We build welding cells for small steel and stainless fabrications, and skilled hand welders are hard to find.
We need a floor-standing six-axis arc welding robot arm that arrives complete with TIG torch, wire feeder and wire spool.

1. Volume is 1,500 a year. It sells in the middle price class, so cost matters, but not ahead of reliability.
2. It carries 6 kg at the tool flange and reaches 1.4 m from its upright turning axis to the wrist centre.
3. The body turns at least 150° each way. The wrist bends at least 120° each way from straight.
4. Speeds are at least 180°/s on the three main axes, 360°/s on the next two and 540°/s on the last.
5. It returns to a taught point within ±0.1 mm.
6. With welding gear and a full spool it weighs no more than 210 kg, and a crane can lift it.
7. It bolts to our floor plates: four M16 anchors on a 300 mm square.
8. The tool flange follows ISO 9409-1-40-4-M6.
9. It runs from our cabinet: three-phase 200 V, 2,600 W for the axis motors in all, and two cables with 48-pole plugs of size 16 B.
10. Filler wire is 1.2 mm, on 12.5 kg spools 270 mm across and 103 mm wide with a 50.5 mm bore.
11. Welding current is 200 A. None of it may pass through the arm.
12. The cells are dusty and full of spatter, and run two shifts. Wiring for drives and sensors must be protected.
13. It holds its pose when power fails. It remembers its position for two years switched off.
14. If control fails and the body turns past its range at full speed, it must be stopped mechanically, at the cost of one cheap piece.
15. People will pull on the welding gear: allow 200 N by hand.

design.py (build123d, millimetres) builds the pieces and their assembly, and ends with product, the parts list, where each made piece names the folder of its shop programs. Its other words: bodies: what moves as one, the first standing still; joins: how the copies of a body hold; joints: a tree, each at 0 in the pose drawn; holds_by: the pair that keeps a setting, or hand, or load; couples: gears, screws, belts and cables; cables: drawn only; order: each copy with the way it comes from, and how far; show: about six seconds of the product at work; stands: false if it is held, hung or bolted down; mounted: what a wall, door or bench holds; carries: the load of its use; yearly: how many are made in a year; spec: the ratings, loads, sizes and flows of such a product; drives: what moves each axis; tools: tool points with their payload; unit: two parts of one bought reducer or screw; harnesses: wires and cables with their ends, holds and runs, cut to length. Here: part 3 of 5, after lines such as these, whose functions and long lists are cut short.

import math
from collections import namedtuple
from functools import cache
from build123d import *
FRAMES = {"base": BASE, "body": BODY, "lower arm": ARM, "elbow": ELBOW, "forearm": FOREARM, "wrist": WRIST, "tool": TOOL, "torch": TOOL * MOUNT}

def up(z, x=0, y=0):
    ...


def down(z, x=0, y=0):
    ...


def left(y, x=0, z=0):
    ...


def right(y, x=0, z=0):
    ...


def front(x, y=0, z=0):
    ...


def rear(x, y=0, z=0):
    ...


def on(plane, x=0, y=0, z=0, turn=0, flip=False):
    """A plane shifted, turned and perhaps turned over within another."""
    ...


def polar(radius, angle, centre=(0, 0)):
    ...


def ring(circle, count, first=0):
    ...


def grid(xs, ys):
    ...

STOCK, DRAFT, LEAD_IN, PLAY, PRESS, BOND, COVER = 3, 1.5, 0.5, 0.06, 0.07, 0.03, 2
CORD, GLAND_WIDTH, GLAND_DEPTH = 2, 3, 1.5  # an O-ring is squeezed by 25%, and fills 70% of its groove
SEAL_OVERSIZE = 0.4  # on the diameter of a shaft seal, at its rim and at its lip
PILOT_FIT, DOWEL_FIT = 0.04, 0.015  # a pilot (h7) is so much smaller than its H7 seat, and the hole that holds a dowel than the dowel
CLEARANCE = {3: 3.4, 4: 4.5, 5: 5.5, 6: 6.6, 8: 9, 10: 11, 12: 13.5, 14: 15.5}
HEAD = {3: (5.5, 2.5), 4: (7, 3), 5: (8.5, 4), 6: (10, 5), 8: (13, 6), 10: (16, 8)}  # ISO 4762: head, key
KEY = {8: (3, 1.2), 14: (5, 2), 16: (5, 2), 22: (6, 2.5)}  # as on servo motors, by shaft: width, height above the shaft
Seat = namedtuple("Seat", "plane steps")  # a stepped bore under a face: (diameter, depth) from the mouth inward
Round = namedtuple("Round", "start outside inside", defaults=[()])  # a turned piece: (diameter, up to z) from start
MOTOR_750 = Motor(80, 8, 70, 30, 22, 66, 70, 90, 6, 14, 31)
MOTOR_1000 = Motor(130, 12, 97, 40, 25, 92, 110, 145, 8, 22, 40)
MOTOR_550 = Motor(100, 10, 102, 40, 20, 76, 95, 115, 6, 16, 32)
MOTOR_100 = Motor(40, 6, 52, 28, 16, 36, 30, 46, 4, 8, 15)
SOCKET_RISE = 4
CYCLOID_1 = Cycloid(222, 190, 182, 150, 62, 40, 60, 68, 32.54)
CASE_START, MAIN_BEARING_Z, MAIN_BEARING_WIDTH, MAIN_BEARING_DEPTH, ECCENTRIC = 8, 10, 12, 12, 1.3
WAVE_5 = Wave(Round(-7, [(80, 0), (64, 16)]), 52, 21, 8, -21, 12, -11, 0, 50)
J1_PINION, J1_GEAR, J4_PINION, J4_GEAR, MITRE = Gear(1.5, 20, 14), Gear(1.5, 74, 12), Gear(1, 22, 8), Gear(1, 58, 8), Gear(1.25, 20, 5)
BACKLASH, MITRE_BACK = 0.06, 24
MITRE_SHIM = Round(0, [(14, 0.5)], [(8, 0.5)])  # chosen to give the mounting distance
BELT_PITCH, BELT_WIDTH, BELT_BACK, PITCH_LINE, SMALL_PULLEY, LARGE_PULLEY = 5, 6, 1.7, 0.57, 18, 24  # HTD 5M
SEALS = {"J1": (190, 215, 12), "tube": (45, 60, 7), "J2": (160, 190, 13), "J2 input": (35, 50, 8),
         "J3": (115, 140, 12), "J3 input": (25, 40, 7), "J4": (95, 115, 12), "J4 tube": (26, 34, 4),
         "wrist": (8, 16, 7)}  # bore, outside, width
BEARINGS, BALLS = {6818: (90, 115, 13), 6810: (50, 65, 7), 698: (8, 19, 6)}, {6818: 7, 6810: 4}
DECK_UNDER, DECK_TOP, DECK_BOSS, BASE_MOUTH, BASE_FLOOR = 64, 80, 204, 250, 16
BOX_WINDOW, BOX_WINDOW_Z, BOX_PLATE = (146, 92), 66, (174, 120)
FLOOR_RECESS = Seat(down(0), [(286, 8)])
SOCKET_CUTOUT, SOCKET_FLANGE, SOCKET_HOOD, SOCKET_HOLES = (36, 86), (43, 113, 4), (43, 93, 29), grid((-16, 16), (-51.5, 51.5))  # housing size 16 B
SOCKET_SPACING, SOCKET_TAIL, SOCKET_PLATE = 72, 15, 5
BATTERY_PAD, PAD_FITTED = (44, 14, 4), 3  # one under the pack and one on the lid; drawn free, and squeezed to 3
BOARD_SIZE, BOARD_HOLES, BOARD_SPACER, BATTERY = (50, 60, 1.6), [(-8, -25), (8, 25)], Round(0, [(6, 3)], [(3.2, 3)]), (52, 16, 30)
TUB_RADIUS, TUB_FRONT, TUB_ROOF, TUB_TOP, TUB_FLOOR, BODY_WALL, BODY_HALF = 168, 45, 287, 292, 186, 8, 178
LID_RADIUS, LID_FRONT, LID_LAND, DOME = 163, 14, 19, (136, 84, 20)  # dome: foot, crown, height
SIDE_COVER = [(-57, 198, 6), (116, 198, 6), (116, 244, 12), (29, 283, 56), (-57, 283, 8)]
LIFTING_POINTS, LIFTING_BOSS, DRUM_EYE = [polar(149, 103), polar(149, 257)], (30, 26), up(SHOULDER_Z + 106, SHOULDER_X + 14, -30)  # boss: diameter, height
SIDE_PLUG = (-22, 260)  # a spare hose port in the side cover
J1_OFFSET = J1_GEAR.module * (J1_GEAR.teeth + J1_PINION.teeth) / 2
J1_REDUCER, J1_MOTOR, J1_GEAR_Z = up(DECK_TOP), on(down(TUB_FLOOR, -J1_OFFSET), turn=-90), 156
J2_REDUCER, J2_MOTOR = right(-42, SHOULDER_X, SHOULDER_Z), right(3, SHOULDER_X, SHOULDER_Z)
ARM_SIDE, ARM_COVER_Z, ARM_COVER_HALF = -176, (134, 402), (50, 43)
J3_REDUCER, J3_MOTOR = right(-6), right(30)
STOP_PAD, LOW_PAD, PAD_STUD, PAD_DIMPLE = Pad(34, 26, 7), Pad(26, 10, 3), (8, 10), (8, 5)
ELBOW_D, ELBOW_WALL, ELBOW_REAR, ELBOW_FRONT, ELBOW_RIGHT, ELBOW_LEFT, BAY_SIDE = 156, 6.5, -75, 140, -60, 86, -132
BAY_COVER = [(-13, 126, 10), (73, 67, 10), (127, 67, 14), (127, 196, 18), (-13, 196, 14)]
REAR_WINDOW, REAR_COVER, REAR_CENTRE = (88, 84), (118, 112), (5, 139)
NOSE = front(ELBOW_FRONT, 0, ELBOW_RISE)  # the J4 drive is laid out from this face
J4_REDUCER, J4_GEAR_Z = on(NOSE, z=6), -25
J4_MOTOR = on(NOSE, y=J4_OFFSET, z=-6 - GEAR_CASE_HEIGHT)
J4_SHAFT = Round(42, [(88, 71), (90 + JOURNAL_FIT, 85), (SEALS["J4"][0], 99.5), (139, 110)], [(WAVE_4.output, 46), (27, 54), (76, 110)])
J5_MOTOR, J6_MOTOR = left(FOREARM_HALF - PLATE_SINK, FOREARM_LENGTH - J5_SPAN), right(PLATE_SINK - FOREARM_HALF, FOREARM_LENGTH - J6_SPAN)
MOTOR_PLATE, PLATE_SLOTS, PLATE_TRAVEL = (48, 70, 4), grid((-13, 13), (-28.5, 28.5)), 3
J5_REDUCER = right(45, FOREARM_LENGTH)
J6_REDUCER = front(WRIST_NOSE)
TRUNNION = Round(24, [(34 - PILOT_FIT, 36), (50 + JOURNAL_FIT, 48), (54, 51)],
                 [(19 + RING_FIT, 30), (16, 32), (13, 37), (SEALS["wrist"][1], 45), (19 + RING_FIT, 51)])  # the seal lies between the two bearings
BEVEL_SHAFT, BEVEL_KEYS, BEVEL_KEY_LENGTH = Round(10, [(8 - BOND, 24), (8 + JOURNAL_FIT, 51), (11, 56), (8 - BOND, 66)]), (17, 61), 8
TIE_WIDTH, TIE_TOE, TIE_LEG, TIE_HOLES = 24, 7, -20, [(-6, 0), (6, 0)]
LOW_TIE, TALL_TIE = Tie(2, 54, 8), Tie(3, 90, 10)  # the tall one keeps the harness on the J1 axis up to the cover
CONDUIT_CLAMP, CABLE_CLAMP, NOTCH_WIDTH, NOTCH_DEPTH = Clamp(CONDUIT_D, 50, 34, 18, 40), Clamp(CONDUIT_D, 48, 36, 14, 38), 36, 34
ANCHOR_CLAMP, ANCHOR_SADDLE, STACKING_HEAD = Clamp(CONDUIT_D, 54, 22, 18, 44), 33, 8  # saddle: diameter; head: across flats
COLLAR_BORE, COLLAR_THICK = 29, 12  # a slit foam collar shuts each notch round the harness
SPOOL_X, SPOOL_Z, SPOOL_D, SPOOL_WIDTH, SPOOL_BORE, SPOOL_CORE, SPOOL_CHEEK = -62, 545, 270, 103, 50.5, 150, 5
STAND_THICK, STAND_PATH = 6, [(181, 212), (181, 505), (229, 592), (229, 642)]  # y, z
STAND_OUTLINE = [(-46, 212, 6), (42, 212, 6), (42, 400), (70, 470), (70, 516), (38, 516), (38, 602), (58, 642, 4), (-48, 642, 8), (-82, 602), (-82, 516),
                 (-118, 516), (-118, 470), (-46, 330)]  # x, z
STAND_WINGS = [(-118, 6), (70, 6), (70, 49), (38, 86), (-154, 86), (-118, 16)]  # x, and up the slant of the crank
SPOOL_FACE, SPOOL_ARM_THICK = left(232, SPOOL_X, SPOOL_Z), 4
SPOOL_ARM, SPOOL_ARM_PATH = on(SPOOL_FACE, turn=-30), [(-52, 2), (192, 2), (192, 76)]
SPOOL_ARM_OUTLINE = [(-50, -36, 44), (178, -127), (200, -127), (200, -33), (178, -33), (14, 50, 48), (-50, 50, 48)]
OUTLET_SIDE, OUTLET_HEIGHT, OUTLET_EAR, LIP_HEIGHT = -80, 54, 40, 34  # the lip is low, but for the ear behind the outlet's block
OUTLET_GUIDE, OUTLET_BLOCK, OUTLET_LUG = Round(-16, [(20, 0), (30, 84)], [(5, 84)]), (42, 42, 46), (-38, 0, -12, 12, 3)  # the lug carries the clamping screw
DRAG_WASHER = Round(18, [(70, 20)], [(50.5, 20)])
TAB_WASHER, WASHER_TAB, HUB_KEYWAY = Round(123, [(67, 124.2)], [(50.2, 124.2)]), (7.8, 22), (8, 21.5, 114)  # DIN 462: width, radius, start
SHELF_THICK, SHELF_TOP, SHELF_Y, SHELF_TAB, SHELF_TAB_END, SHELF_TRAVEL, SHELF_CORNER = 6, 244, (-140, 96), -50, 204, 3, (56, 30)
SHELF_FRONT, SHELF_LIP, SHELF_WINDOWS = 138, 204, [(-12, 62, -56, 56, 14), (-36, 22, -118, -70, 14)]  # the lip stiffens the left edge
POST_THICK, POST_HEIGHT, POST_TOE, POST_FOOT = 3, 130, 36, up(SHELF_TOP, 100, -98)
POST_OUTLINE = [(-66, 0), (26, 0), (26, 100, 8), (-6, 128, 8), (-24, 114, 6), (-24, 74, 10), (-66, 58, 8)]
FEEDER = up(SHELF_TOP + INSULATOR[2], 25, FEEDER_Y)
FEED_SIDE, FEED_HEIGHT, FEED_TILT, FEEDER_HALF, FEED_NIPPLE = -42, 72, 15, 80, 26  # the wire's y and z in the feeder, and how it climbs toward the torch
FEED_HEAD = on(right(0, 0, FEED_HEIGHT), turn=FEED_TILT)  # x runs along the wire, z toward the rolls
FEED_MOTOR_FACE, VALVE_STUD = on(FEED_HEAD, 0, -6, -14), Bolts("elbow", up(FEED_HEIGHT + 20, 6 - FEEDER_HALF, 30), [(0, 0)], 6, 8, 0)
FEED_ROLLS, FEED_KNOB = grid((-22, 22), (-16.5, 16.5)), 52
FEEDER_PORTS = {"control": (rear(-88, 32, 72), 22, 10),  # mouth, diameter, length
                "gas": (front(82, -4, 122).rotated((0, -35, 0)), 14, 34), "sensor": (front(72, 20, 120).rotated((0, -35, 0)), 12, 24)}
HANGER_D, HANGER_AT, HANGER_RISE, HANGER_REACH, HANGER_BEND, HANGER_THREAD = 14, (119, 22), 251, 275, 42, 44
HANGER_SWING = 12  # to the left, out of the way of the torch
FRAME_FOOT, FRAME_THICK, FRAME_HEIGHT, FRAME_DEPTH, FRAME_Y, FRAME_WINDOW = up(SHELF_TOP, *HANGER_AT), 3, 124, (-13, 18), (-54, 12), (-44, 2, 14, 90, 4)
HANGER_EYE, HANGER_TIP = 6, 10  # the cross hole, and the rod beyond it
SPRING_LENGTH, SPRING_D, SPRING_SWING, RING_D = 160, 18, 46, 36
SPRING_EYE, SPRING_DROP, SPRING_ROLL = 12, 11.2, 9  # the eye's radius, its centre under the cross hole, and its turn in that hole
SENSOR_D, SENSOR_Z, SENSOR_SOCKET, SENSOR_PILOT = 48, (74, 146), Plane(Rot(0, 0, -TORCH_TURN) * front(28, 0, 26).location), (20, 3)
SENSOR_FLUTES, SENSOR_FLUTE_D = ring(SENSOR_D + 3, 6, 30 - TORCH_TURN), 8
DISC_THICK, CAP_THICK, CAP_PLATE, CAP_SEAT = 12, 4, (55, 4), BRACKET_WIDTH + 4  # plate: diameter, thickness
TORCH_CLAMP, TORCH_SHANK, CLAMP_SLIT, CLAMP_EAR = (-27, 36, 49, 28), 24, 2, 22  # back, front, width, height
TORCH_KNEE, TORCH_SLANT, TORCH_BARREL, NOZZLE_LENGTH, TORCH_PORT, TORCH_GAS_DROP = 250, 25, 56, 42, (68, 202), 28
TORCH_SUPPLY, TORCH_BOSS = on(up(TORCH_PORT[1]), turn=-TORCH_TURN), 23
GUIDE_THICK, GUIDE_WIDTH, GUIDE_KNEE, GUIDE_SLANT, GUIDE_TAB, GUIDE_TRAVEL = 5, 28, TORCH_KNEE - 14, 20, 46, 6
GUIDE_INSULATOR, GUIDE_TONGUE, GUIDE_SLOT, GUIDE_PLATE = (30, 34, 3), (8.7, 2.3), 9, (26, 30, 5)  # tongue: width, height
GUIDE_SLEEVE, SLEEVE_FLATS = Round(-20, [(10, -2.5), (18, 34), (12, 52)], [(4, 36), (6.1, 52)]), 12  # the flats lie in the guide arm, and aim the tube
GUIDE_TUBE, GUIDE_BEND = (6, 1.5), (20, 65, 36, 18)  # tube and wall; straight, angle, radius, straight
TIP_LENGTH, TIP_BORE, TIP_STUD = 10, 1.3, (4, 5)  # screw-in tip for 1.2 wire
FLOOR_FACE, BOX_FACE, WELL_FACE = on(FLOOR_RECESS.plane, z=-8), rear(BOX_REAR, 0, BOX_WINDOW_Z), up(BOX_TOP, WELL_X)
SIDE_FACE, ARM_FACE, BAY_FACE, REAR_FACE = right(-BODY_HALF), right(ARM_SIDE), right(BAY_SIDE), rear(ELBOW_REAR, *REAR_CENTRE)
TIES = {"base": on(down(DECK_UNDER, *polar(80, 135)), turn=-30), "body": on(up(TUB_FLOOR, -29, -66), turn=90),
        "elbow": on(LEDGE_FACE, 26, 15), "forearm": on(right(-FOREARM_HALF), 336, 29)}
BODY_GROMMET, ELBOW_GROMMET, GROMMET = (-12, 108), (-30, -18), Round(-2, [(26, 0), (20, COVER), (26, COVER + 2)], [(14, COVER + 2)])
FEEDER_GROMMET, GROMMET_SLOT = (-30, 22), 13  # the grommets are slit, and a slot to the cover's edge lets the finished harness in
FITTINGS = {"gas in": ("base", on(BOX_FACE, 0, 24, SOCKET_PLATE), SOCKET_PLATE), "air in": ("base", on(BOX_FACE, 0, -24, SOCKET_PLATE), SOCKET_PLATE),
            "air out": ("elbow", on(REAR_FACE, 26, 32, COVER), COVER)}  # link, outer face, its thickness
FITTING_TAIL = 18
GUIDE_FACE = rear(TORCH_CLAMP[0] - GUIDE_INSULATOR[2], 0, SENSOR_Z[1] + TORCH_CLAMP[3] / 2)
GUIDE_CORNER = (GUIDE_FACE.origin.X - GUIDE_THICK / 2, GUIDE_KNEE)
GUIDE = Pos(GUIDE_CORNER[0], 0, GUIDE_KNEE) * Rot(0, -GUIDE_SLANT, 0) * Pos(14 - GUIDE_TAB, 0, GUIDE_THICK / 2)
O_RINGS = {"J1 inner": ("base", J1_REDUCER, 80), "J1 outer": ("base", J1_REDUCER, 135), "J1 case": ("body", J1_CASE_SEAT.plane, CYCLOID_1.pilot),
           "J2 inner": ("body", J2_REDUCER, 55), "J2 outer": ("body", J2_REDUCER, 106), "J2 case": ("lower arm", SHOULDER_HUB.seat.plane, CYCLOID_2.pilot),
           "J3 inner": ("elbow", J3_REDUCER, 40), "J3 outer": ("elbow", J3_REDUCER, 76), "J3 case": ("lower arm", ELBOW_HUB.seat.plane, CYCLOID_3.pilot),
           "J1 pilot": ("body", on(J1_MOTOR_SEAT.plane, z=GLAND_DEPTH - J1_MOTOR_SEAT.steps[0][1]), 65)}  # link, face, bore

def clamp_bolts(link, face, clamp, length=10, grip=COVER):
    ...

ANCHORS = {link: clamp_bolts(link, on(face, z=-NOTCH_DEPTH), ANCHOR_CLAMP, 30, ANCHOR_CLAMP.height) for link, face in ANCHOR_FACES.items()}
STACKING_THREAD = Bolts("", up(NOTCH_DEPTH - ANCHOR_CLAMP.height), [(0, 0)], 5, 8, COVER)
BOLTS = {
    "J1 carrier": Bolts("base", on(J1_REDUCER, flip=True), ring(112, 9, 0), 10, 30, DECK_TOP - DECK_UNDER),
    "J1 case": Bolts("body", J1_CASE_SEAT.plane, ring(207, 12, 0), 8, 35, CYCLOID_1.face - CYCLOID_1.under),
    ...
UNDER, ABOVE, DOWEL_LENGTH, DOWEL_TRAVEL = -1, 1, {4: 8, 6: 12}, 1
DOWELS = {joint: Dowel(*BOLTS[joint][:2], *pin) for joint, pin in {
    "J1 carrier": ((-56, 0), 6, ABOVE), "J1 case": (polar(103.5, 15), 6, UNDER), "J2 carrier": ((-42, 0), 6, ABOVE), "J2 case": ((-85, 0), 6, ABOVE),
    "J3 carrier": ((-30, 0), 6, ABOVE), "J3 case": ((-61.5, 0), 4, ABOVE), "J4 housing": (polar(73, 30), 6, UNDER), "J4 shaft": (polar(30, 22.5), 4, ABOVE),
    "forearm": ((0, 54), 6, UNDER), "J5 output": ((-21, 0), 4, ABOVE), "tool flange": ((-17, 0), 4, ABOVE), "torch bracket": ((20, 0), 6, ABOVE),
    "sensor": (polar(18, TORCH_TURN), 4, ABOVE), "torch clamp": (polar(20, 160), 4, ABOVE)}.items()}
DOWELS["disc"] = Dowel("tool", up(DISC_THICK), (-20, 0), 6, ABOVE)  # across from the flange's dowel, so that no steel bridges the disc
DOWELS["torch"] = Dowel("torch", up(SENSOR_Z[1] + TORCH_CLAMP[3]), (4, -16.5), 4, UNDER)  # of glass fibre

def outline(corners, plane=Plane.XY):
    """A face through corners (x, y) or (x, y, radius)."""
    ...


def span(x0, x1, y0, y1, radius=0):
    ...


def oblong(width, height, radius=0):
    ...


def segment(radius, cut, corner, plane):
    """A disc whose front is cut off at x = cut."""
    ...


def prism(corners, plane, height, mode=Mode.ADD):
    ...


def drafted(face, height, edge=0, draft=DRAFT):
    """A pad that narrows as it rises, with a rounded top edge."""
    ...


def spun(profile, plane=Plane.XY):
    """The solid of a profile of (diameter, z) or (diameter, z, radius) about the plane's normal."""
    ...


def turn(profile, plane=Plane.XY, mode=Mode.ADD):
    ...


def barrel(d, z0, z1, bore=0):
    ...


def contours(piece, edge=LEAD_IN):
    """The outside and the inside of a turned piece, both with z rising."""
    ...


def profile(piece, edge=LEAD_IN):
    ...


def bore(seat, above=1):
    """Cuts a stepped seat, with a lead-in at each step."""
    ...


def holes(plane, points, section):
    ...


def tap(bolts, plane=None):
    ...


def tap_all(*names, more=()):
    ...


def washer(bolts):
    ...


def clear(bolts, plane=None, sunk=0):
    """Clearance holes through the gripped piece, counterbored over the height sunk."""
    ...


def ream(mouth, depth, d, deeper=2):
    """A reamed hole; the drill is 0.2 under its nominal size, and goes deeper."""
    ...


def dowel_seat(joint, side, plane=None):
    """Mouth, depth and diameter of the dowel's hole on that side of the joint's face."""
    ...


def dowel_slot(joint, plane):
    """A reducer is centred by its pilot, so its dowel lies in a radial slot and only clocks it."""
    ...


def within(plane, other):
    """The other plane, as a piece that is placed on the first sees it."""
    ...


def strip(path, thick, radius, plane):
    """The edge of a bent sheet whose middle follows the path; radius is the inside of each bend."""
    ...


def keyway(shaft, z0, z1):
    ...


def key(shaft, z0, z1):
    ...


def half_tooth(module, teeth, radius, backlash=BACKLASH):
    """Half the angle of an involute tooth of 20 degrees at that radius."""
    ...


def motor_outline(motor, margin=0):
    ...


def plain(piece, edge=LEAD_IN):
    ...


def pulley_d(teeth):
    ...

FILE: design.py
def clamp_outline():
    """A round collar with a flat back for the guide arm, and two ears for the pinch screw."""
    back, nose, width, _ = TORCH_CLAMP
    side = [(back, 16, 3), (-10, width / 2, 24), (13, width / 2, 20), (20, CLAMP_EAR / 2, 6.5), (nose, CLAMP_EAR / 2, 2)]
    return side + [(x, -y, r) for x, y, r in side[::-1]]


def make_torch_clamp():
    _, nose, _, height = TORCH_CLAMP
    seat = BOLTS["torch clamp"].plane
    with BuildPart() as clamp:
        prism(clamp_outline(), Plane.XY, height)
        bore(Seat(up(height), [(TORCH_SHANK, height)]))
        clear(BOLTS["torch clamp"], Plane.XY, sunk=height - BOLTS["torch clamp"].grip)
        ream(*dowel_seat("torch clamp", ABOVE, Plane.XY))
        ream(*dowel_seat("torch", UNDER, up(height)))
        clear(BOLTS["pinch"], within(seat, BOLTS["pinch"].plane))
        for name in ("pinch", "guide arm"):
            tap(BOLTS[name], within(seat, BOLTS[name].plane))
        prism(span(0, nose, -CLAMP_SLIT / 2, CLAMP_SLIT / 2), Plane.XY, height, Mode.SUBTRACT)
    return clamp.part


def make_guide_sleeve():
    with BuildPart() as sleeve:
        turn(contours(GUIDE_SLEEVE)[0] + contours(GUIDE_SLEEVE, 0)[1][::-1])
        for side in (90, 270):
            prism(span(-10, 10, SLEEVE_FLATS / 2, 10), on(Plane.XY, turn=side), GUIDE_SLEEVE.outside[0][1], Mode.SUBTRACT)
    return sleeve.part


# ---------------------------------------------------------------- bent rod and tube
def bent(first, angle, radius, second, d, wall=0):
    """Rises along z, then bends toward x."""
    run = radius * math.tan(math.radians(angle / 2))
    corner = (0, first + run)
    with BuildPart() as rod:
        with BuildLine(Plane.XZ):
            FilletPolyline((0, 0), corner, polar(run + second, 90 - angle, corner), radius=radius)
        with BuildSketch():
            Circle(d / 2)
            if wall:
                Circle(d / 2 - wall, mode=Mode.SUBTRACT)
        sweep()
    return rod.part


def make_hanger_rod():
    with BuildPart() as rod:
        add(bent(HANGER_RISE - HANGER_BEND, 90, HANGER_BEND, HANGER_REACH - HANGER_BEND + HANGER_TIP, HANGER_D))
        turn(barrel(HANGER_EYE, -HANGER_D, HANGER_D), left(0, HANGER_REACH, HANGER_RISE), Mode.SUBTRACT)
    return rod.part


def guide_mouth():
    first, angle, radius, second = GUIDE_BEND
    return Plane(Pos(radius, 0, first) * Rot(0, angle, 0) * Pos(-radius, 0, second))


def make_guide_tube():
    with BuildPart() as tube:
        add(bent(*GUIDE_BEND, *GUIDE_TUBE))
        turn(barrel(TIP_STUD[0], -TIP_STUD[1] - 1, 0), guide_mouth(), Mode.SUBTRACT)
    return tube.part


# ---------------------------------------------------------------- sheet pieces
def pierce(face, *names):
    """Clearance holes for those screws, through a sheet that lies on the face."""
    for bolts in (BOLTS[name] for name in names):
        holes(within(face, bolts.plane), bolts.points, barrel(CLEARANCE[bolts.size], -10, 10))


def grommet_holes(way, *points):
    holes(Plane.XY, points, barrel(GROMMET.outside[1][0], 0, COVER))
    for x, y in points:
        prism(span(x, x + 35 * way, y - GROMMET_SLOT / 2, y + GROMMET_SLOT / 2), Plane.XY, COVER, Mode.SUBTRACT)


def fitting_holes(face, *names):
    for name in names:
        turn(barrel(10.5, -5, 0), within(face, FITTINGS[name][1]), Mode.SUBTRACT)


def make_floor_cover():
    with BuildPart() as cover:
        turn(barrel(FLOOR_RECESS.steps[0][0] - 2, 0, COVER))
        pierce(FLOOR_FACE, "floor cover")
    return cover.part


def make_connector_plate():
    with BuildPart() as plate:
        with BuildSketch():
            RectangleRounded(*BOX_PLATE, 6)
            with GridLocations(SOCKET_SPACING, 0, 2, 1):
                RectangleRounded(*SOCKET_CUTOUT, 3, mode=Mode.SUBTRACT)
        extrude(amount=SOCKET_PLATE)
        pierce(BOX_FACE, "connector plate")
        fitting_holes(BOX_FACE, "gas in", "air in")
        tap(BOLTS["sockets"], within(BOX_FACE, BOLTS["sockets"].plane))
    return plate.part


def make_battery_cover():
    with BuildPart() as cover:
        prism(oblong(86, 178, 6), Plane.XY, COVER)
        pierce(WELL_FACE, "battery cover")
    return cover.part


def dome(inside=0):
    """The profile of the dome over the J1 motor: its upper face or, a thickness inside, its lower one."""
    foot, crown, height = DOME
    shift = 2 * inside * math.tan(math.atan2(height, (foot - crown) / 2) / 2)
    return [(420, COVER - inside), (foot - shift, COVER - inside, 14 + inside), (crown - shift, height + COVER - inside, 16 - inside),
            (0, height + COVER - inside)]


def make_body_cover():
    with BuildPart() as cover:
        turn(dome() + dome(COVER)[::-1], up(0, -J1_OFFSET))
        extrude(segment(LID_RADIUS - 1, LID_FRONT, 10, Plane.XY), 40, mode=Mode.INTERSECT)
        pierce(up(TUB_TOP), "body cover")
        holes(Plane.XY, LIFTING_POINTS, barrel(CLEARANCE[12], 0, COVER))
        grommet_holes(1, BODY_GROMMET)
    return cover.part


def make_side_cover():
    with BuildPart() as cover:
        prism(SIDE_COVER, Plane.XY, COVER)
        pierce(SIDE_FACE, "side cover", "body clamp", "cable clamp 1")
        holes(Plane.XY, [SIDE_PLUG], barrel(10.5, 0, COVER))
    return cover.part


def make_arm_cover():
    (low, high), (wide, narrow) = ARM_COVER_Z, ARM_COVER_HALF
    with BuildPart() as cover:
        prism([(-wide, low, 8), (wide, low, 8), (narrow, high, 8), (-narrow, high, 8)], Plane.XY, COVER)
        pierce(ARM_FACE, "arm cover", "arm clamp 1", "arm clamp 2", "cable clamp 2", "cable clamp 3")
    return cover.part


def make_bay_cover():
    with BuildPart() as cover:
        prism(BAY_COVER, Plane.XY, COVER)
        pierce(BAY_FACE, "bay cover", "bay clamp")
    return cover.part


def make_rear_cover():
    with BuildPart() as cover:
        prism(oblong(*REAR_COVER, 8), Plane.XY, COVER)
        pierce(REAR_FACE, "rear cover")
        fitting_holes(REAR_FACE, "air out")
        grommet_holes(-1, ELBOW_GROMMET, FEEDER_GROMMET)
    return cover.part


def make_motor_plate():
    with BuildPart() as plate:
        with BuildSketch():
            RectangleRounded(*MOTOR_PLATE[:2], 4)
            Circle(MOTOR_100.pilot / 2 + 0.15, mode=Mode.SUBTRACT)
            with Locations(PLATE_SLOTS):  # the belt is tensioned in these
                SlotCenterToCenter(PLATE_TRAVEL, CLEARANCE[4], mode=Mode.SUBTRACT)
        extrude(amount=MOTOR_PLATE[2])
        tap(BOLTS["J5 motor"], down(0))
    return plate.part


def tie_bracket(tie):
    path = [(TIE_TOE, tie.thick / 2), (TIE_LEG, tie.thick / 2), (TIE_LEG, tie.height)]
    with BuildPart() as bracket:
        extrude(strip(path, tie.thick, tie.thick, front(0)), TIE_WIDTH / 2, both=True)
        holes(Plane.XY, TIE_HOLES, barrel(CLEARANCE[4], 0, tie.thick))
        prism(oblong(8, 4, 1), right(TIE_LEG + tie.thick, 0, tie.height - 16), 2 * tie.thick, Mode.SUBTRACT)  # the tie goes through here
    return bracket.part


def make_tie_bracket():
    return tie_bracket(LOW_TIE)


def make_tall_tie_bracket():
    return tie_bracket(TALL_TIE)


def make_cable_post():
    path = [(POST_TOE, POST_THICK / 2), (POST_THICK / 2, POST_THICK / 2), (POST_THICK / 2, POST_HEIGHT)]
    with BuildPart() as post:
        extrude(strip(path, POST_THICK, 5, front(0)), 70, both=True)
        prism(POST_OUTLINE, right(POST_TOE), POST_TOE, Mode.INTERSECT)
        pierce(POST_FOOT, "cable post", "cable clamp 4")
    return post.part


def make_hanger_frame():
    (back, ahead), half = FRAME_DEPTH, FRAME_THICK / 2
    path = [(back, half), (ahead, half), (ahead, FRAME_HEIGHT - half), (back, FRAME_HEIGHT - half)]
    with BuildPart() as frame:
        extrude(strip(path, FRAME_THICK, 3, right(FRAME_Y[1])), FRAME_Y[1] - FRAME_Y[0])
        prism(span(*FRAME_WINDOW), front(ahead - half), FRAME_THICK, Mode.SUBTRACT)
        turn(barrel(HANGER_D + 0.5, 0, FRAME_HEIGHT), mode=Mode.SUBTRACT)
        pierce(FRAME_FOOT, "hanger frame")
    return frame.part


def make_spool_stand():
    low, high = (Vector(0, *point) for point in STAND_PATH[1:3])
    crank = Plane(low, (1, 0, 0), Vector(1, 0, 0).cross(high - low))
    with BuildPart() as stand:
        extrude(strip(STAND_PATH, STAND_THICK, 8, front(0)), 160, both=True)
        prism(STAND_OUTLINE, right(300), 200, Mode.INTERSECT)
        prism(STAND_WINGS, on(crank, z=-STAND_THICK / 2), STAND_THICK)
        clear(BOLTS["spool stand"])
        tap(BOLTS["spool arm"])
    return stand.part


def make_spool_arm():
    end, top = SPOOL_ARM_PATH[-1]
    half = [(150, -1), (150, LIP_HEIGHT), (OUTLET_EAR / 2, LIP_HEIGHT, 3), (OUTLET_EAR / 2, top - 1, 12)]
    with BuildPart() as arm:
        extrude(strip(SPOOL_ARM_PATH, SPOOL_ARM_THICK, 5, right(0)), 150, both=True)
        prism(SPOOL_ARM_OUTLINE, Plane.XY, 100, Mode.INTERSECT)
        prism(half + [(-y, *rest) for y, *rest in half[::-1]], front(-100, OUTLET_SIDE), 400, Mode.INTERSECT)
        pierce(SPOOL_ARM, "spool arm", "spindle")
        turn(barrel(21, -5, 5), front(end, OUTLET_SIDE, OUTLET_HEIGHT), Mode.SUBTRACT)
    return arm.part


def make_feeder_shelf():
    back, nose, level = ELBOW_REAR - SHELF_THICK, ELBOW_FRONT + SHELF_THICK / 2, SHELF_TOP - SHELF_THICK / 2
    (y0, y1), relief, tail = SHELF_Y, nose - 16, BOLTS["shelf rear"]
    with BuildPart() as shelf:
        extrude(strip([(back, level), (nose, level), (nose, SHELF_TAB_END)], SHELF_THICK, 10, right(SHELF_TAB)), SHELF_TAB - y0)
        extrude(strip([(SHELF_TAB, level), (y1 - SHELF_THICK / 2, level), (y1 - SHELF_THICK / 2, SHELF_LIP)], SHELF_THICK, 10, front(back)), SHELF_FRONT - back)
        for window in [*SHELF_WINDOWS, (relief - 4, nose + 9, SHELF_TAB, SHELF_TAB + 8, 3)]:
            prism(span(*window), up(SHELF_TOP), -SHELF_THICK, Mode.SUBTRACT)
        prism([(0, 0), (SHELF_CORNER[0], 0), (0, SHELF_CORNER[1])], up(SHELF_TOP, back, y0), -SHELF_THICK, Mode.SUBTRACT)
        for name in ("shelf front", "insulators"):
            clear(BOLTS[name])
        with BuildSketch(tail.plane):
            with Locations(tail.points):
                SlotCenterToCenter(SHELF_TRAVEL, CLEARANCE[tail.size])
        extrude(amount=SHELF_THICK, mode=Mode.SUBTRACT)
        tap_all("cable post", "hanger frame")
        holes(up(level), [HANGER_AT], barrel(CLEARANCE[HANGER_D], -5, 5))
    return shelf.part


def make_guide_arm():
    path = [(GUIDE_CORNER[0], SENSOR_Z[1] - GUIDE_TRAVEL), GUIDE_CORNER, polar(GUIDE_TAB, 180 + GUIDE_SLANT, GUIDE_CORNER)]
    with BuildPart() as arm:
        extrude(strip(path, GUIDE_THICK, 8, right(0)), GUIDE_WIDTH / 2, both=True)
        with BuildSketch(GUIDE_FACE):  # the wire's height under the electrode is set in this slot
            SlotCenterToCenter(math.dist(*BOLTS["guide arm"].points) + GUIDE_TRAVEL, GUIDE_SLOT, rotation=90)
        extrude(amount=GUIDE_THICK, mode=Mode.SUBTRACT)
        prism(oblong(SLEEVE_FLATS + 0.1, GUIDE_SLEEVE.outside[1][0] + 0.2, 1), Plane(GUIDE), -GUIDE_THICK, Mode.SUBTRACT)
    return arm.part


def make_guide_plate():
    with BuildPart() as plate:
        prism(oblong(*GUIDE_PLATE[:2], 3), Plane.XY, GUIDE_PLATE[2])
        clear(BOLTS["guide arm"], Plane.XY)
    return plate.part


def make_cap_plate():
    with BuildPart() as plate:
        turn(barrel(CAP_PLATE[0], 0, CAP_PLATE[1]))
        clear(BOLTS["torch bracket"])
    return plate.part


def make_drag_washer():
    return plain(DRAG_WASHER, 0)


def make_battery_pad():
    with BuildPart() as pad:
        prism(oblong(*BATTERY_PAD[:2]), Plane.XY, BATTERY_PAD[2])
    return pad.part


def make_foam_collar():
    with BuildPart() as collar:
        prism(oblong(NOTCH_WIDTH, NOTCH_DEPTH), Plane.XY, COLLAR_THICK)
        turn(barrel(COLLAR_BORE, 0, COLLAR_THICK), mode=Mode.SUBTRACT)
        prism(span(-0.25, 0.25, 0, NOTCH_DEPTH), Plane.XY, COLLAR_THICK, Mode.SUBTRACT)
    return collar.part


def make_battery_board():
    with BuildPart() as board:
        prism(oblong(*BOARD_SIZE[:2]), Plane.XY, BOARD_SIZE[2])
        holes(Plane.XY, BOARD_HOLES, barrel(3.2, 0, BOARD_SIZE[2]))
    return board.part


# ---------------------------------------------------------------- bought drives
def motor_rooms(motor):
    """Diameter of the air gap, and where it starts and ends."""
    return round(motor.square * 0.5), 7 - motor.stator, -motor.flange - 3


def motor_sockets(motor):
    """The mouths of the power socket and of the encoder socket."""
    mouth = -motor.square / 2 - SOCKET_RISE
    return rear(mouth, 0, 14 - motor.stator), rear(mouth, 0, -motor.stator - motor.brake / 2)


def make_stator(motor):
    gap, z0, z1 = motor_rooms(motor)
    head = HEAD[motor.screw][0] + 1
    with BuildPart() as stator:
        prism(motor_outline(motor), Plane.XY, -motor.stator)
        with BuildSketch(up(-motor.flange)):
            with PolarLocations(motor.circle / 2 + head, 4, 45):
                SlotCenterToCenter(2 * head, head)
        extrude(amount=-motor.stator, mode=Mode.SUBTRACT)
        turn(profile(Round(-1, [(motor.pilot, 2.5)])))
        turn(barrel(gap, z0, z1), mode=Mode.SUBTRACT)
        turn(barrel(motor.shaft + PLAY, -motor.stator, 3), mode=Mode.SUBTRACT)
        holes(Plane.XY, ring(motor.circle, 4, 45), barrel(CLEARANCE[motor.screw], -motor.flange, 0))
        prism(oblong(min(22, motor.square / 2), min(22, motor.square / 4), 2), motor_sockets(motor)[0], -SOCKET_RISE - 1)
    return stator.part


def make_rotor(motor):
    gap, z0, z1 = motor_rooms(motor)
    with BuildPart() as rotor:
        turn(profile(Round(-motor.stator - motor.brake - 6, [(motor.shaft, z0 + PLAY), (gap - 1, z1 - PLAY), (motor.shaft - BOND, motor.reach)])),
             on(Plane.XY, turn=180))
        key(motor.shaft, motor.reach * 0.4, motor.reach - 1)
        if motor is MOTOR_750:
            tap(BOLTS["J1 pinion"], up(motor.reach))
    return rotor.part


def make_brake(motor):
    """Spring-applied, released by 24 V."""
    head = HEAD[motor.screw][0] + 1
    with BuildPart() as brake:
        prism(motor_outline(motor, -0.5), up(-motor.stator), -motor.brake)
        fillet(brake.edges().group_by(Axis.Z)[0], motor.square // 25)
        with BuildSketch(up(-motor.stator)):
            with PolarLocations(motor.circle / 2 + head, 4, 45):
                SlotCenterToCenter(2 * head, head)
            Circle(motor.shaft / 2 + 0.5)
        extrude(amount=-motor.brake, mode=Mode.SUBTRACT)
        prism(oblong(16, min(16, motor.square / 4), 2), motor_sockets(motor)[1], -SOCKET_RISE - 1)
    return brake.part


def make_encoder(motor):
    """Multi-turn absolute, under its cap."""
    top = -motor.stator - motor.brake
    end = top - motor.encoder
    with BuildPart() as encoder:
        turn([(0, end), (motor.cap, end, 4), (motor.cap, top), (motor.shaft + 1, top), (motor.shaft + 1, top - 8), (0, top - 8)])
    return encoder.part


def main_bearing_levels(unit):
    return MAIN_BEARING_Z, unit.height - MAIN_BEARING_WIDTH - 4


def disc_levels(unit):
    """Where the two cycloid discs start, and their thickness."""
    low, high = main_bearing_levels(unit)
    start = low + MAIN_BEARING_WIDTH + 1
    thick = (high - 2 - start) / 2
    return (start, start + thick + 1), thick


def make_cycloid_case(unit, joint):
    (low, high), bolts = main_bearing_levels(unit), BOLTS[joint]
    race = unit.carrier + MAIN_BEARING_DEPTH + PLAY
    with BuildPart() as case:
        turn(profile(Round(CASE_START, [(unit.barrel, unit.under), (unit.flange, unit.face), (unit.pilot - PILOT_FIT, unit.height)],
                           [(race, low + MAIN_BEARING_WIDTH + PLAY), (unit.carrier + 2, high - PLAY), (race, unit.height)])))
        holes(up(unit.face), bolts.points, barrel(bolts.size if bolts.through else CLEARANCE[bolts.size], unit.under - unit.face, 0))
        dowel_slot(joint, on(up(unit.face), flip=not bolts.through))
        if unit is not CYCLOID_1:  # an end plate keeps the input gear in
            turn(barrel(unit.pilot - 2, unit.height, unit.height + 1.5, 10))
    return case.part


def carrier_posts(unit):
    return ring((unit.carrier + unit.bore) / 2 - 4, 3, 60), (unit.carrier - unit.bore) / 4


def make_cycloid_carrier(unit, joint):
    (low, high), neck = main_bearing_levels(unit), unit.carrier - MAIN_BEARING_DEPTH
    posts, post = carrier_posts(unit)
    with BuildPart() as carrier:
        turn(profile(Round(0, [(unit.carrier - PILOT_FIT, low), (neck, low + MAIN_BEARING_WIDTH + 1)], [(unit.bore + PLAY, low + MAIN_BEARING_WIDTH + 1)])))
        add([spun(barrel(post, low, high), up(0, *at)) for at in posts])
        turn(profile(Round(high - 1, [(neck, high + MAIN_BEARING_WIDTH), (unit.carrier - 4, unit.height - PLAY)], [(unit.bore + PLAY, unit.height - PLAY)])))
        tap(BOLTS[joint], down(0))
        dowel_slot(joint, down(0))
    return carrier.part


def make_main_bearing(unit):
    """One of the two angular-contact bearings."""
    return plain(Round(0, [(unit.carrier + MAIN_BEARING_DEPTH, MAIN_BEARING_WIDTH)], [(unit.carrier - MAIN_BEARING_DEPTH, MAIN_BEARING_WIDTH)]))


def make_cycloid_disc(unit):
    """Lobes, pins and cranks are left out."""
    posts, post = carrier_posts(unit)
    thick = disc_levels(unit)[1]
    with BuildPart() as disc:
        turn(barrel(unit.carrier - 2, 0, thick, unit.bore + 4))
        holes(Plane.XY, posts, barrel(post + 2 * ECCENTRIC + 0.2, 0, thick))
    return disc.part


def make_centre_sleeve():
    """The hollow input of the J1 reducer, which carries the centre gear."""
    unit, seat = CYCLOID_1, J1_GEAR_Z - DECK_TOP
    with BuildPart() as sleeve:
        turn(profile(Round(4, [(unit.bore, 46), (unit.bore + 1, 51 - PLAY), (unit.bore, unit.height), (80, seat), (56, seat + J1_GEAR.width)],
                           [(48, seat + J1_GEAR.width)])))
        tap(BOLTS["J1 gear"], up(seat))
    return sleeve.part


def make_input_gear(unit, motor, gap):
    """Keyed on the shaft of a motor whose face lies that gap behind the carrier; teeth left out."""
    with BuildPart() as gear:
        turn(profile(Round(6, [(unit.bore - 3, gap + 16), (unit.bore / 2, gap + unit.height - 1)])))
        turn(barrel(motor.shaft, 0, motor.reach), mode=Mode.SUBTRACT)
        keyway(motor.shaft, 0, motor.reach)
    return gear.part


def roller_race(unit, play=0):
    """The square section in which the crossed rollers run."""
    half, z = unit.output / 20 + play, unit.case.outside[-1][1] - 6
    return [(unit.output - 2 * half, z), (unit.output, z - half), (unit.output + 2 * half, z), (unit.output, z + half)]


def make_wave_case(unit, bolts, face):
    """Circular spline and housing."""
    start, end = unit.case.start, unit.case.outside[-1][1]
    with BuildPart() as case:
        turn(profile(unit.case._replace(inside=[(unit.neck + PLAY, start + 5), (unit.output + PLAY, end)])))
        turn(roller_race(unit, PLAY), mode=Mode.SUBTRACT)
        clear(bolts, within(face, bolts.plane), sunk=6)
        if unit is WAVE_5:
            tap(BOLTS["left nose"], within(face, BOLTS["left nose"].plane))
    return case.part


def make_wave_output(unit, joint):
    """Flexspline and output hub."""
    start, cup, depth = unit.case.start + 5 + PLAY, unit.output - 4, 9 + PLAY
    hub = Round(start, [(unit.output, unit.face)])
    with BuildPart() as output:
        if unit.hollow:
            turn(profile(hub._replace(inside=[(cup, start + depth), (unit.hollow, unit.face)])))
        else:  # the hub of a sealed unit is closed, and keeps its grease in
            turn(profile(hub))
            bore(Seat(down(start), [(cup, depth)]))
        turn(roller_race(unit), mode=Mode.SUBTRACT)
        tap(BOLTS[joint], up(unit.face))
        dowel_slot(joint, up(unit.face))
    return output.part


def make_crossed_rollers(unit):
    with BuildPart() as rollers:
        turn(roller_race(unit))
    return rollers.part


def make_wave_generator(unit):
    start = unit.case.start + 5 + PLAY
    with BuildPart() as generator:
        turn(profile(Round(unit.tail, [(unit.shaft - BOND, unit.shoulder), (unit.neck, start), (unit.output - 4.5, start + 9)],
                           [(unit.hollow, start + 9)] * bool(unit.hollow))), on(Plane.XY, turn=180))
        if unit.hollow:
            tap(BOLTS["J4 gear"], down(unit.tail))
        else:
            key(unit.shaft, unit.tail + 1, unit.tail + 9)
    return generator.part


def make_mitre_gear():
    """The pitch cone's apex is the origin, and the hub lies toward +z."""
    pitch = MITRE.module * MITRE.teeth / 2
    cone, teeth = pitch * math.sqrt(2), MITRE.teeth * math.sqrt(2)
    root, toe = (cone - 1.25 * MITRE.module) / math.sqrt(2), 1 - MITRE.width / cone
    flank = [polar(r, half_tooth(MITRE.module, teeth, r, 2 * BACKLASH)) for r in (cone + MITRE.module * k for k in (-1.6, -0.6, 0, 0.5, 1))]
    tooth = [(x, -y) for x, y in flank] + flank[::-1]
    with BuildPart() as gear:
        turn([(8, (2 * pitch - root) * toe), (2 * root * toe, (2 * pitch - root) * toe), (2 * root, 2 * pitch - root), (22, 15), (22, MITRE_BACK - 1),
              (11, MITRE_BACK - 1), (11, MITRE_BACK), (8, MITRE_BACK)], on(Plane.XY, turn=189))
        ends = [outline([(x * f, y * f) for x, y in tooth], Plane((0, 0, 2 * pitch * f), (1, 0, -1), (1, 0, 1))).outer_wire() for f in (0.99, toe + 0.02)]
        with PolarLocations(0, MITRE.teeth):
            add(Solid.make_loft(ends, ruled=True))
        keyway(8, 0, MITRE_BACK)
    return gear.part

def make_mitre_shim():
    shaft, thick = MITRE_SHIM.inside[0]
    with BuildPart() as shim:
        turn(profile(MITRE_SHIM, 0), on(Plane.XY, turn=180))
        keyway(shaft, 0, thick)
    return shim.part


def make_belt(centres, driven):
    """Drawn without its teeth, from the driven pulley at the origin back to the motor's."""
    with BuildPart() as belt:
        for back, mode in ((BELT_BACK, Mode.ADD), (0, Mode.SUBTRACT)):
            large, small = pulley_d(driven) / 2 + back, pulley_d(SMALL_PULLEY) / 2 + back
            leaves, motor = 90 + math.degrees(math.asin((large - small) / centres)), (-centres, 0)
            with BuildSketch():
                with BuildLine():
                    first = CenterArc((0, 0), large, -leaves, 2 * leaves)
                    second = CenterArc(motor, small, leaves, 360 - 2 * leaves)
                    Line(first @ 1, second @ 0)
                    Line(second @ 1, first @ 0)
                make_face()
            extrude(amount=BELT_WIDTH, mode=mode)
    return belt.part


# ---------------------------------------------------------------- standard parts
@cache
def make_screw(size, length, captive=(0, 0)):
    (head, across), (d, thick) = HEAD[size], captive
    with BuildPart() as screw:
        turn([(0, -length), (size - 1, -length), (size, 0.5 - length), (size, 0), (head, 0), (head, 0.9 * size), (head - 0.2 * size, size), (0, size)])
        prism(ring(across * 2 / math.sqrt(3), 6), up(size), -0.55 * size, Mode.SUBTRACT)
        if thick:
            turn(barrel(d, -thick, 0))
    return screw.part


def make_hexagon_bolt(size, length, across, height, socket=0):
    corners = across * 2 / math.sqrt(3)
    with BuildPart() as part:
        prism(ring(corners, 6, 15), Plane.XY, height)
        turn([(0, 0), (corners + 1, 0), (corners + 1, height - 1.2), (across - 0.5, height), (0, height)], mode=Mode.INTERSECT)
        turn([(0, -length), (size - 1, -length), (size, 0.5 - length), (size, 0), (0, 0)])
        if socket:
            turn(barrel(socket, height / 2, height), mode=Mode.SUBTRACT)
    return part.part


def make_tab_washer():
    (width, radius), (d, top) = WASHER_TAB, TAB_WASHER.inside[0]
    with BuildPart() as part:
        turn(profile(TAB_WASHER, 0))
        prism(span(-d / 2 - 1, -radius, -width / 2, width / 2), up(TAB_WASHER.start), top - TAB_WASHER.start)
    return part.part


def make_set_screw(size, length):
    with BuildPart() as screw:
        turn([(0, -length), (size - 0.8, -length), (size, 0.4 - length), (size, 0), (0, 0)])
        prism(ring(size / math.sqrt(3), 6), Plane.XY, -size / 2, Mode.SUBTRACT)
    return screw.part


def make_nut(size, across, height):
    with BuildPart() as nut:
        prism(ring(across * 2 / math.sqrt(3), 6, 30), Plane.XY, height)
        turn(barrel(size, 0, height), mode=Mode.SUBTRACT)
    return nut.part


def make_bearing_rings(number):
    inside, outside, width = BEARINGS[number]
    race = inside + 0.32 * (outside - inside)
    return plain(Round(0, [(race, width)], [(inside, width)]), 0.2), plain(Round(0, [(outside, width)], [(race + PLAY, width)]), 0.2)


def make_floating_rings(number):
    """The balls alone locate the outer ring, in the inner ring's groove."""
    (inside, outside, width), rings = BEARINGS[number], []
    for blank, play, mode in zip(make_bearing_rings(number), (PLAY, 0), (Mode.SUBTRACT, Mode.ADD)):
        with BuildPart() as part:
            add(blank)
            with Locations(up(width / 2)):
                Torus((inside + outside) / 4, BALLS[number] / 2 + play, mode=mode)
        rings.append(part.part)
    return rings


def make_lip_seal(name):
    """Its back lies at z = 0, and its open side, which must face the grease, toward +z."""
    inside, outside, width = SEALS[name]
    lip, rim, wall = inside - SEAL_OVERSIZE, outside + SEAL_OVERSIZE, min(2, width / 4, (outside - inside) / 7.5)
    with BuildPart() as seal:
        turn([(inside + 1.5 * wall, 0), (rim, 0), (rim, width), (outside - 2 * wall, width), (outside - 2 * wall, wall), (inside + 3.5 * wall, wall),
              (inside + 2.5 * wall, width - wall / 2), (lip, width - wall / 2), (lip, width - wall)])
    return seal.part


def make_o_ring(size):
    with BuildPart() as seal:
        Torus((size + CORD) / 2, CORD / 2)
    return seal.part


def make_key():
    with BuildPart() as part:
        with BuildSketch():
            SlotOverall(BEVEL_KEY_LENGTH, KEY[8][0], rotation=90)
        extrude(amount=KEY[8][0])
    return part.part


def make_stop_pad(pad):
    size, length = PAD_STUD
    with BuildPart() as part:
        turn([(0, -length), (size, -length), (size, 0), (pad.d, 0), (pad.d - 2, pad.height, pad.edge), (0, pad.height)])
        bore(Seat(up(pad.height), [PAD_DIMPLE]))
    return part.part


def make_clamp(clamp):
    """A two-shell pipe clamp, drawn shut."""
    with BuildPart() as block:
        extrude(outline([(-clamp.width / 2, 0), (clamp.width / 2, 0), (clamp.width / 2, clamp.height, 14), (-clamp.width / 2, clamp.height, 14)],
                        right(0)), clamp.length / 2, both=True)
        turn(barrel(clamp.bore, -20, 20), right(0, 0, clamp.height / 2), Mode.SUBTRACT)
        tap(clamp_bolts("", down(0), clamp))
    return block.part


def make_anchor_clamp():
    """A two-shell pipe clamp for through screws, drawn shut."""
    clamp, axis = ANCHOR_CLAMP, right(0, 0, NOTCH_DEPTH / 2)
    with BuildPart() as block:
        prism(oblong(clamp.width, clamp.length, 3), Plane.XY, clamp.height)
        turn(barrel(ANCHOR_SADDLE, -clamp.length / 2, clamp.length / 2), axis)
        turn(barrel(clamp.bore, -clamp.length, clamp.length), axis, Mode.SUBTRACT)
        clear(ANCHORS["body"], Plane.XY)
    return block.part


def make_stacking_screw():
    with BuildPart() as screw:
        add(make_hexagon_bolt(ANCHORS["body"].size, ANCHORS["body"].length, STACKING_HEAD, STACKING_THREAD.plane.origin.Z))
        tap(STACKING_THREAD)
    return screw.part


def make_socket():
    """A bulkhead housing with a crimp insert and two locking pegs."""
    with BuildPart() as socket:
        prism(oblong(*SOCKET_FLANGE[:2], 4), Plane.XY, SOCKET_FLANGE[2])
        prism(oblong(*SOCKET_HOOD[:2], 5), Plane.XY, SOCKET_HOOD[2])
        turn(barrel(6, -27, 27), front(0, 0, 16))
        prism(oblong(SOCKET_CUTOUT[0] - 1, SOCKET_CUTOUT[1] - 1, 3), Plane.XY, -SOCKET_TAIL)
        prism(oblong(*SOCKET_CUTOUT, 3), up(SOCKET_HOOD[2]), -14, Mode.SUBTRACT)
        holes(up(SOCKET_HOOD[2] - 14), grid(range(-10, 11, 4), range(-28, 29, 8)), barrel(2, -4, 0))
        holes(Plane.XY, SOCKET_HOLES, barrel(CLEARANCE[4], 0, SOCKET_FLANGE[2]))
    return socket.part


def make_hose_fitting():
    with BuildPart() as fitting:
        turn(profile(Round(-FITTING_TAIL, [(10, 1), (12, 18), (10, 22)])))
        prism(ring(16, 6, 30), Plane.XY, 8)
        turn(barrel(4, -FITTING_TAIL, 22), mode=Mode.SUBTRACT)
    return fitting.part


def make_battery():
    with BuildPart() as pack:
        prism(span(-BATTERY[1] / 2, BATTERY[1] / 2, 0, BATTERY[2], 6), front(-BATTERY[0] / 2), BATTERY[0])
    return pack.part


# ---------------------------------------------------------------- bought welding gear
def make_spool():
    with BuildPart() as spool:
        turn(profile(Round(0, [(SPOOL_D, SPOOL_CHEEK), (SPOOL_CORE, SPOOL_WIDTH - SPOOL_CHEEK), (SPOOL_D, SPOOL_WIDTH)], [(SPOOL_BORE, SPOOL_WIDTH)]), 1))
        for cheek in (down(0), up(SPOOL_WIDTH)):  # ribbed cheeks
            with BuildSketch(cheek):
                Circle(SPOOL_D / 2 - 6)
                Circle(42, mode=Mode.SUBTRACT)
                with PolarLocations(0, 4, 0, 180):
                    Rectangle(SPOOL_D, 5, mode=Mode.SUBTRACT)
            extrude(amount=-2.5, mode=Mode.SUBTRACT)
    return spool.part


def make_outlet_guide():
    """A square block that clamps the conduit's ferrule."""
    width, depth, length = OUTLET_BLOCK
    with BuildPart() as guide:
        prism(oblong(width, depth, 4), Plane.XY, length)
        prism(span(*OUTLET_LUG), up(12), length - 18)
        turn(profile(Round(0, [(10, OUTLET_LUG[3] + 6)])), left(0, OUTLET_LUG[0] + 9, length / 2 + 3))
        turn(profile(OUTLET_GUIDE, 2))
        turn(barrel(OUTLET_GUIDE.inside[0][0], 0, length), mode=Mode.SUBTRACT)
    return guide.part


def feed_end(side):
    """The face of the wire's outlet (1) or inlet (-1)."""
    return Plane(FEED_HEAD.location * (front if side > 0 else rear)(side * FEEDER_HALF, 0, -FEED_SIDE).location)


def make_feeder_frame():
    with BuildPart() as frame:
        prism(oblong(2 * FEEDER_HALF - 6, 70, 10), Plane.XY, 8)
        prism([(-46, 6), (46, 6), (34, 50), (-34, 50)], right(10), 28)  # pedestal
        add(drafted(outline(oblong(104, 104, 44), FEED_MOTOR_FACE), 36, 6))  # gearbox
        prism(oblong(2 * FEEDER_HALF, 36, 12), on(FEED_HEAD, z=6), 12)
        for side in (-1, 1):
            prism([(-15, -30), (15, -30), (15, 15, 15), (-15, 15, 15)], feed_end(side), -12)
            prism(ring(22, 6), feed_end(side), 8)
            turn(profile(Round(7, [(16, 18), (12, FEED_NIPPLE)]), 1), feed_end(side))
        prism(span(-12, 50, FEED_HEIGHT - 20, FEED_HEIGHT + 20, 8), front(-FEEDER_HALF), 12)  # carries the socket and the valve
        prism(span(48, 76, 8, 34, 8), on(FEED_HEAD, z=14), -44)  # carries the gas and sensor outlets
        for mouth, d, length in FEEDER_PORTS.values():
            turn(barrel(d, -length, 0), mouth)
        clear(BOLTS["feeder"], Plane.XY)
        clear(BOLTS["feed drive"], FEED_MOTOR_FACE)
        tap(VALVE_STUD)
    return frame.part


def make_feeder_motor():
    with BuildPart() as motor:
        turn([(0, 0), (84, 0), (84, 34), (112, 38, 3), (112, 64, 8), (50, 66), (50, 84, 4), (0, 84)], on(FEED_MOTOR_FACE, flip=True))
        tap(BOLTS["feed drive"], FEED_MOTOR_FACE)
    return motor.part


def make_feed_roll_block():
    """Two driven rolls, and two pressing rolls on levers, each under a sprung knob that sets its pressure."""
    plate = on(FEED_HEAD, z=22)
    with BuildPart() as block:
        prism([(-42, -39, 14), (42, -39, 14), (62, -4, 8), (62, 10, 3), (12, 10), (12, 40, 10), (-12, 40, 10), (-12, 10), (-62, 10, 3), (-62, -4, 8)], plate, 10)
        for side in (-1, 1):
            prism([(side * x, *rest) for x, *rest in [(10, 12), (36, 12, 6), (44, 26, 4), (62, 26, 3), (62, 36, 3), (10, 40)]], on(plate, z=1), 8)
            post = Plane(plate.location * left(0, side * FEED_KNOB, 5).location)
            coils = [(13 - 3 * (k % 2), 38 + 2 * k) for k in range(8)]
            turn(profile(Round(8, [(6, 36), *coils, (16, 60)])), post)
            prism([polar(12 - k % 2, 15 * k) for k in range(24)], on(post, z=59), 14)
        for x, y in FEED_ROLLS:
            turn(profile(Round(-2, [(16, 2), (32, 9), (29, 11), (32, 18), (14, 24)])), on(plate, x, y, 10))
        clear(BOLTS["feed drive"], FEED_MOTOR_FACE)
    return block.part


def make_gas_valve():
    with BuildPart() as valve:
        prism(oblong(22, 22, 2), Plane.XY, 16)
        turn(barrel(20, 16, 40))
        turn(barrel(VALVE_STUD.size, -VALVE_STUD.length, 0))
    return valve.part


def make_hanger_spring():
    """An extension spring with an eye at one end and the cable ring at the other; hangs along -z. Drawn solid."""
    eye, wire, coils = SPRING_EYE, 2.5, 16
    pitch = (SPRING_LENGTH - 86) / coils
    with BuildPart() as spring:
        with Locations(front(0, 0, -SPRING_DROP)):
            Torus(eye, wire / 2)
        turn(barrel(wire - 0.5, -SPRING_LENGTH, -SPRING_DROP - eye))
        ridges = [(SPRING_D - 3 * (k % 2 == 0), -2.5 * eye - pitch * k / 2) for k in range(2 * coils + 1)]
        turn([(0, ridges[0][1]), *ridges, (0, ridges[-1][1])])
        with Locations(front(0, 0, -SPRING_LENGTH - RING_D / 2)):
            Torus(RING_D / 2, 3)
    return spring.part


def make_shock_sensor():
    height = SENSOR_Z[1] - SENSOR_Z[0]
    with BuildPart() as sensor:
        turn(profile(Round(0, [(SENSOR_D, 10), (SENSOR_D - 3, 13), (SENSOR_D, 44), (SENSOR_D - 10, 47), (SENSOR_D - 4, 51), (SENSOR_D - 10, 54),
                               (SENSOR_D, height)]), 1))
        holes(Plane.XY, SENSOR_FLUTES, barrel(SENSOR_FLUTE_D, 13, 44))
        turn(barrel(11, -8, 0), SENSOR_SOCKET)
        for joint, face, pilot in (("sensor", down(0), SENSOR_PILOT[0]), ("torch clamp", up(height), TORCH_SHANK)):
            turn(profile(Round(-1, [(pilot - PILOT_FIT, SENSOR_PILOT[1])])), face)
            tap(BOLTS[joint], face)
            ream(*dowel_seat(joint, UNDER, face))
    return sensor.part


def torch_neck():
    return Plane(Pos(0, 0, TORCH_KNEE) * Rot(0, -TORCH_SLANT, 0))


def make_torch():
    """A round, ribbed body with two bosses for its supply, a bent neck with a collar, and the head."""
    under, level = SENSOR_Z[1] + TORCH_CLAMP[3], TORCH_PORT[1]
    with BuildPart() as torch:
        turn(profile(Round(SENSOR_Z[1] + SENSOR_PILOT[1] + 1, [(TORCH_SHANK, under + 1)])))
        turn([(0, under), (42, under), (42, under + 11, 3), (35, under + 15, 3), (35, level + 32, 6), (27, level + 40, 4), (27, TORCH_KNEE), (0, TORCH_KNEE)], on(Plane.XY, turn=180))
        holes(Plane.XY, [polar(19, angle) for angle in range(15, 256, 30)], barrel(5, under + 17, level + 26))
        ream(*dowel_seat("torch", ABOVE, up(under)))
        turn([(0, -15), (31, -15, 14), (31, 4), (44, 4, 2), (44, 14, 2), (29, 14), (29, 26), (27, 27), (29, 28), (27, TORCH_BARREL, 3), (0, TORCH_BARREL)], on(torch_neck(), turn=60))
        for angle in (0, 120, 240):  # the collar's screws
            turn(profile(Round(20, [(4, 23), (8, 28)])), Plane(on(torch_neck(), turn=angle).location * front(0, 0, 9).location))
        for d, drop in ((24, 0), (15, TORCH_GAS_DROP)):
            turn(profile(Round(0, [(d, TORCH_BOSS)]), 1.5), Plane(TORCH_SUPPLY.location * front(0, 0, drop).location))
    return torch.part


def union_nut(across, length):
    with BuildPart() as nut:
        prism(ring(across * 2 / math.sqrt(3), 6, 15), Plane.XY, length)
        turn(profile(Round(0, [(across + 4, length)]), 2.5), mode=Mode.INTERSECT)
    return nut.part


def make_torch_fitting():
    """The brass manifold through which the current and, by its lower pipe, the gas enter the torch; each pipe has its union nuts."""
    reach = TORCH_PORT[0]
    with BuildPart() as fitting:
        turn([(0, -13), (17, -13), (17, -11), (22, -11, 2), (22, 11, 2), (16, 14, 2), (16, TORCH_GAS_DROP + 9, 6), (0, TORCH_GAS_DROP + 9)], up(0, reach))
        add(union_nut(20, 14).moved(Pos(reach, 0, -26)))
        for pipe, across, drop in ((13, 20, 0), (8, 13, TORCH_GAS_DROP)):
            turn(barrel(pipe, TORCH_BOSS, reach), front(0, 0, drop))
            add([union_nut(across, 11).moved(front(x, 0, drop).location) for x in (TORCH_BOSS, TORCH_BOSS + 18)])
    return fitting.part


def make_guide_tip():
    size, length = TIP_STUD
    with BuildPart() as tip:
        turn([(2.8, -length), (size, -length), (size, 0), (GUIDE_TUBE[0], 0), (GUIDE_TUBE[0], 4), (3, TIP_LENGTH), (TIP_BORE, TIP_LENGTH), (TIP_BORE, -2)])
    return tip.part


def make_gas_cup():
    with BuildPart() as cup:
        turn([(0, 0), (19, 0), (19, NOZZLE_LENGTH - 16), (14, NOZZLE_LENGTH - 8), (14, NOZZLE_LENGTH), (10, NOZZLE_LENGTH), (10, 8), (2.4, 8),
              (2.4, NOZZLE_LENGTH + 2), (0, NOZZLE_LENGTH + 6)])
    return cup.part


# ---------------------------------------------------------------- places
def at(link, plane=Plane.XY):
    return FRAMES[link] * plane.location


def spot(link, point, plane=Plane.XY):
    return [round(v, 3) for v in (at(link, plane) * Pos(point)).position]


def way(link, direction=(0, 0, 1), plane=Plane.XY):
    place = at(link, plane)
    return [round(v, 6) for v in ((place * Pos(direction)).position - place.position).normalized()]


def screw_kind(bolts):
    return f"{bolts.kind} M{bolts.size}x{bolts.length}"


def screws(size, length, kind="Screw"):
    return [at(b.link, on(b.plane, x, y, b.grip + washer(b)[1])) * make_screw(size, length, washer(b))
            for b in BOLTS.values() if (b.size, b.length, b.kind) == (size, length, kind) for x, y in b.points]


def screw_names():
    names, count = {}, {}
    for joint, bolts in BOLTS.items():
        kind = screw_kind(bolts)
        first = count.get(kind, 0)
        count[kind] = first + len(bolts.points)
        names[joint] = [f"{kind}-{k + 1}" for k in range(first, count[kind])]
    return names


def dowel_kind(joint):
    return "Insulating pin" if joint == "torch" else "Dowel" if DOWELS[joint].d == 6 else "Small dowel"


def dowels(kind):
    pins = [(pin, DOWEL_LENGTH[pin.d]) for joint, pin in DOWELS.items() if dowel_kind(joint) == kind]
    return [at(pin.link, on(pin.plane, *pin.point, -length / 2)) * plain(Round(0, [(pin.d, length)]), pin.d / 10) for pin, length in pins]


def dowel_name(joint):
    kind = dowel_kind(joint)
    return f"{kind}-{[name for name in DOWELS if dowel_kind(name) == kind].index(joint) + 1}"


def main_bearings(place, unit):
    return [place * Pos(0, 0, z) * make_main_bearing(unit) for z in main_bearing_levels(unit)]


def cycloid_discs(place, unit):
    return [place * Pos(side * ECCENTRIC, 0, z) * make_cycloid_disc(unit) for side, z in zip((1, -1), disc_levels(unit)[0])]


def tie_place(link):
    """In elbow and forearm the bracket reaches in through the window."""
    return on(TIES[link], z=COVER, turn=180, flip=True) if link in ("elbow", "forearm") else TIES[link]


def feeder_port(name):
    return Plane(FEEDER.location * FEEDER_PORTS[name][0].location)


def seal_in(link, seat, step, name):
    """On the floor of that step, and open toward the grease beyond it."""
    return at(link, on(seat.plane, z=SEALS[name][2] - seat.steps[step][1], flip=True)) * make_lip_seal(name)


def o_ring(name):
    link, face, size = O_RINGS[name]
    return at(link, on(face, z=-GLAND_DEPTH / 2)) * make_o_ring(size)


J1_UNIT, J2_UNIT, J3_UNIT = at("base", J1_REDUCER), at("body", J2_REDUCER), at("elbow", J3_REDUCER)
J4_UNIT, J5_UNIT, J6_UNIT = at("elbow", J4_REDUCER), at("forearm", J5_REDUCER), at("wrist", J6_REDUCER)
MOTORS = [("body", J1_MOTOR, MOTOR_750), ("body", J2_MOTOR, MOTOR_1000), ("elbow", J3_MOTOR, MOTOR_550),
          ("elbow", J4_MOTOR, MOTOR_100), ("forearm", J5_MOTOR, MOTOR_100), ("forearm", J6_MOTOR, MOTOR_100)]
M1, M2, M3, M4, M5, M6 = (at(link, face) for link, face, _ in MOTORS)
J4_DRIVE, CARTRIDGE, HUB = at("elbow", NOSE), at("wrist", right(0)), at("body", on(SPOOL_ARM, z=SPOOL_ARM_THICK))
J4_BEARING = J4_DRIVE * Pos(0, 0, J4_SHAFT.outside[1][1] - BEARINGS[6818][2])
J5_BEARING = CARTRIDGE * Pos(0, 0, TRUNNION.outside[1][1] - BEARINGS[6810][2])
J6_INPUT = J6_UNIT * Rot(0, 0, 180 / MITRE.teeth)
FLIP = Rot(180, 0, 0)
FEEDER_PLACE, TORCH_PLACE = at("elbow", FEEDER), at("torch")
HANGER_FOOT = on(up(SHELF_TOP - 22, *HANGER_AT), turn=HANGER_SWING)
SPRING = Plane(on(HANGER_FOOT, HANGER_REACH, 0, HANGER_RISE).location * Rot(0, SPRING_SWING, 0)
               * Pos(0, 0, -SPRING_DROP) * Rot(SPRING_ROLL, 0, 0) * Pos(0, 0, SPRING_DROP))
OUTLET = Plane(SPOOL_ARM.location * front(SPOOL_ARM_PATH[1][0] + SPOOL_ARM_THICK / 2, OUTLET_SIDE, OUTLET_HEIGHT).location)
GUIDE_MOUTH = Plane(GUIDE * Pos(0, 0, GUIDE_SLEEVE.inside[0][1]) * guide_mouth().location)
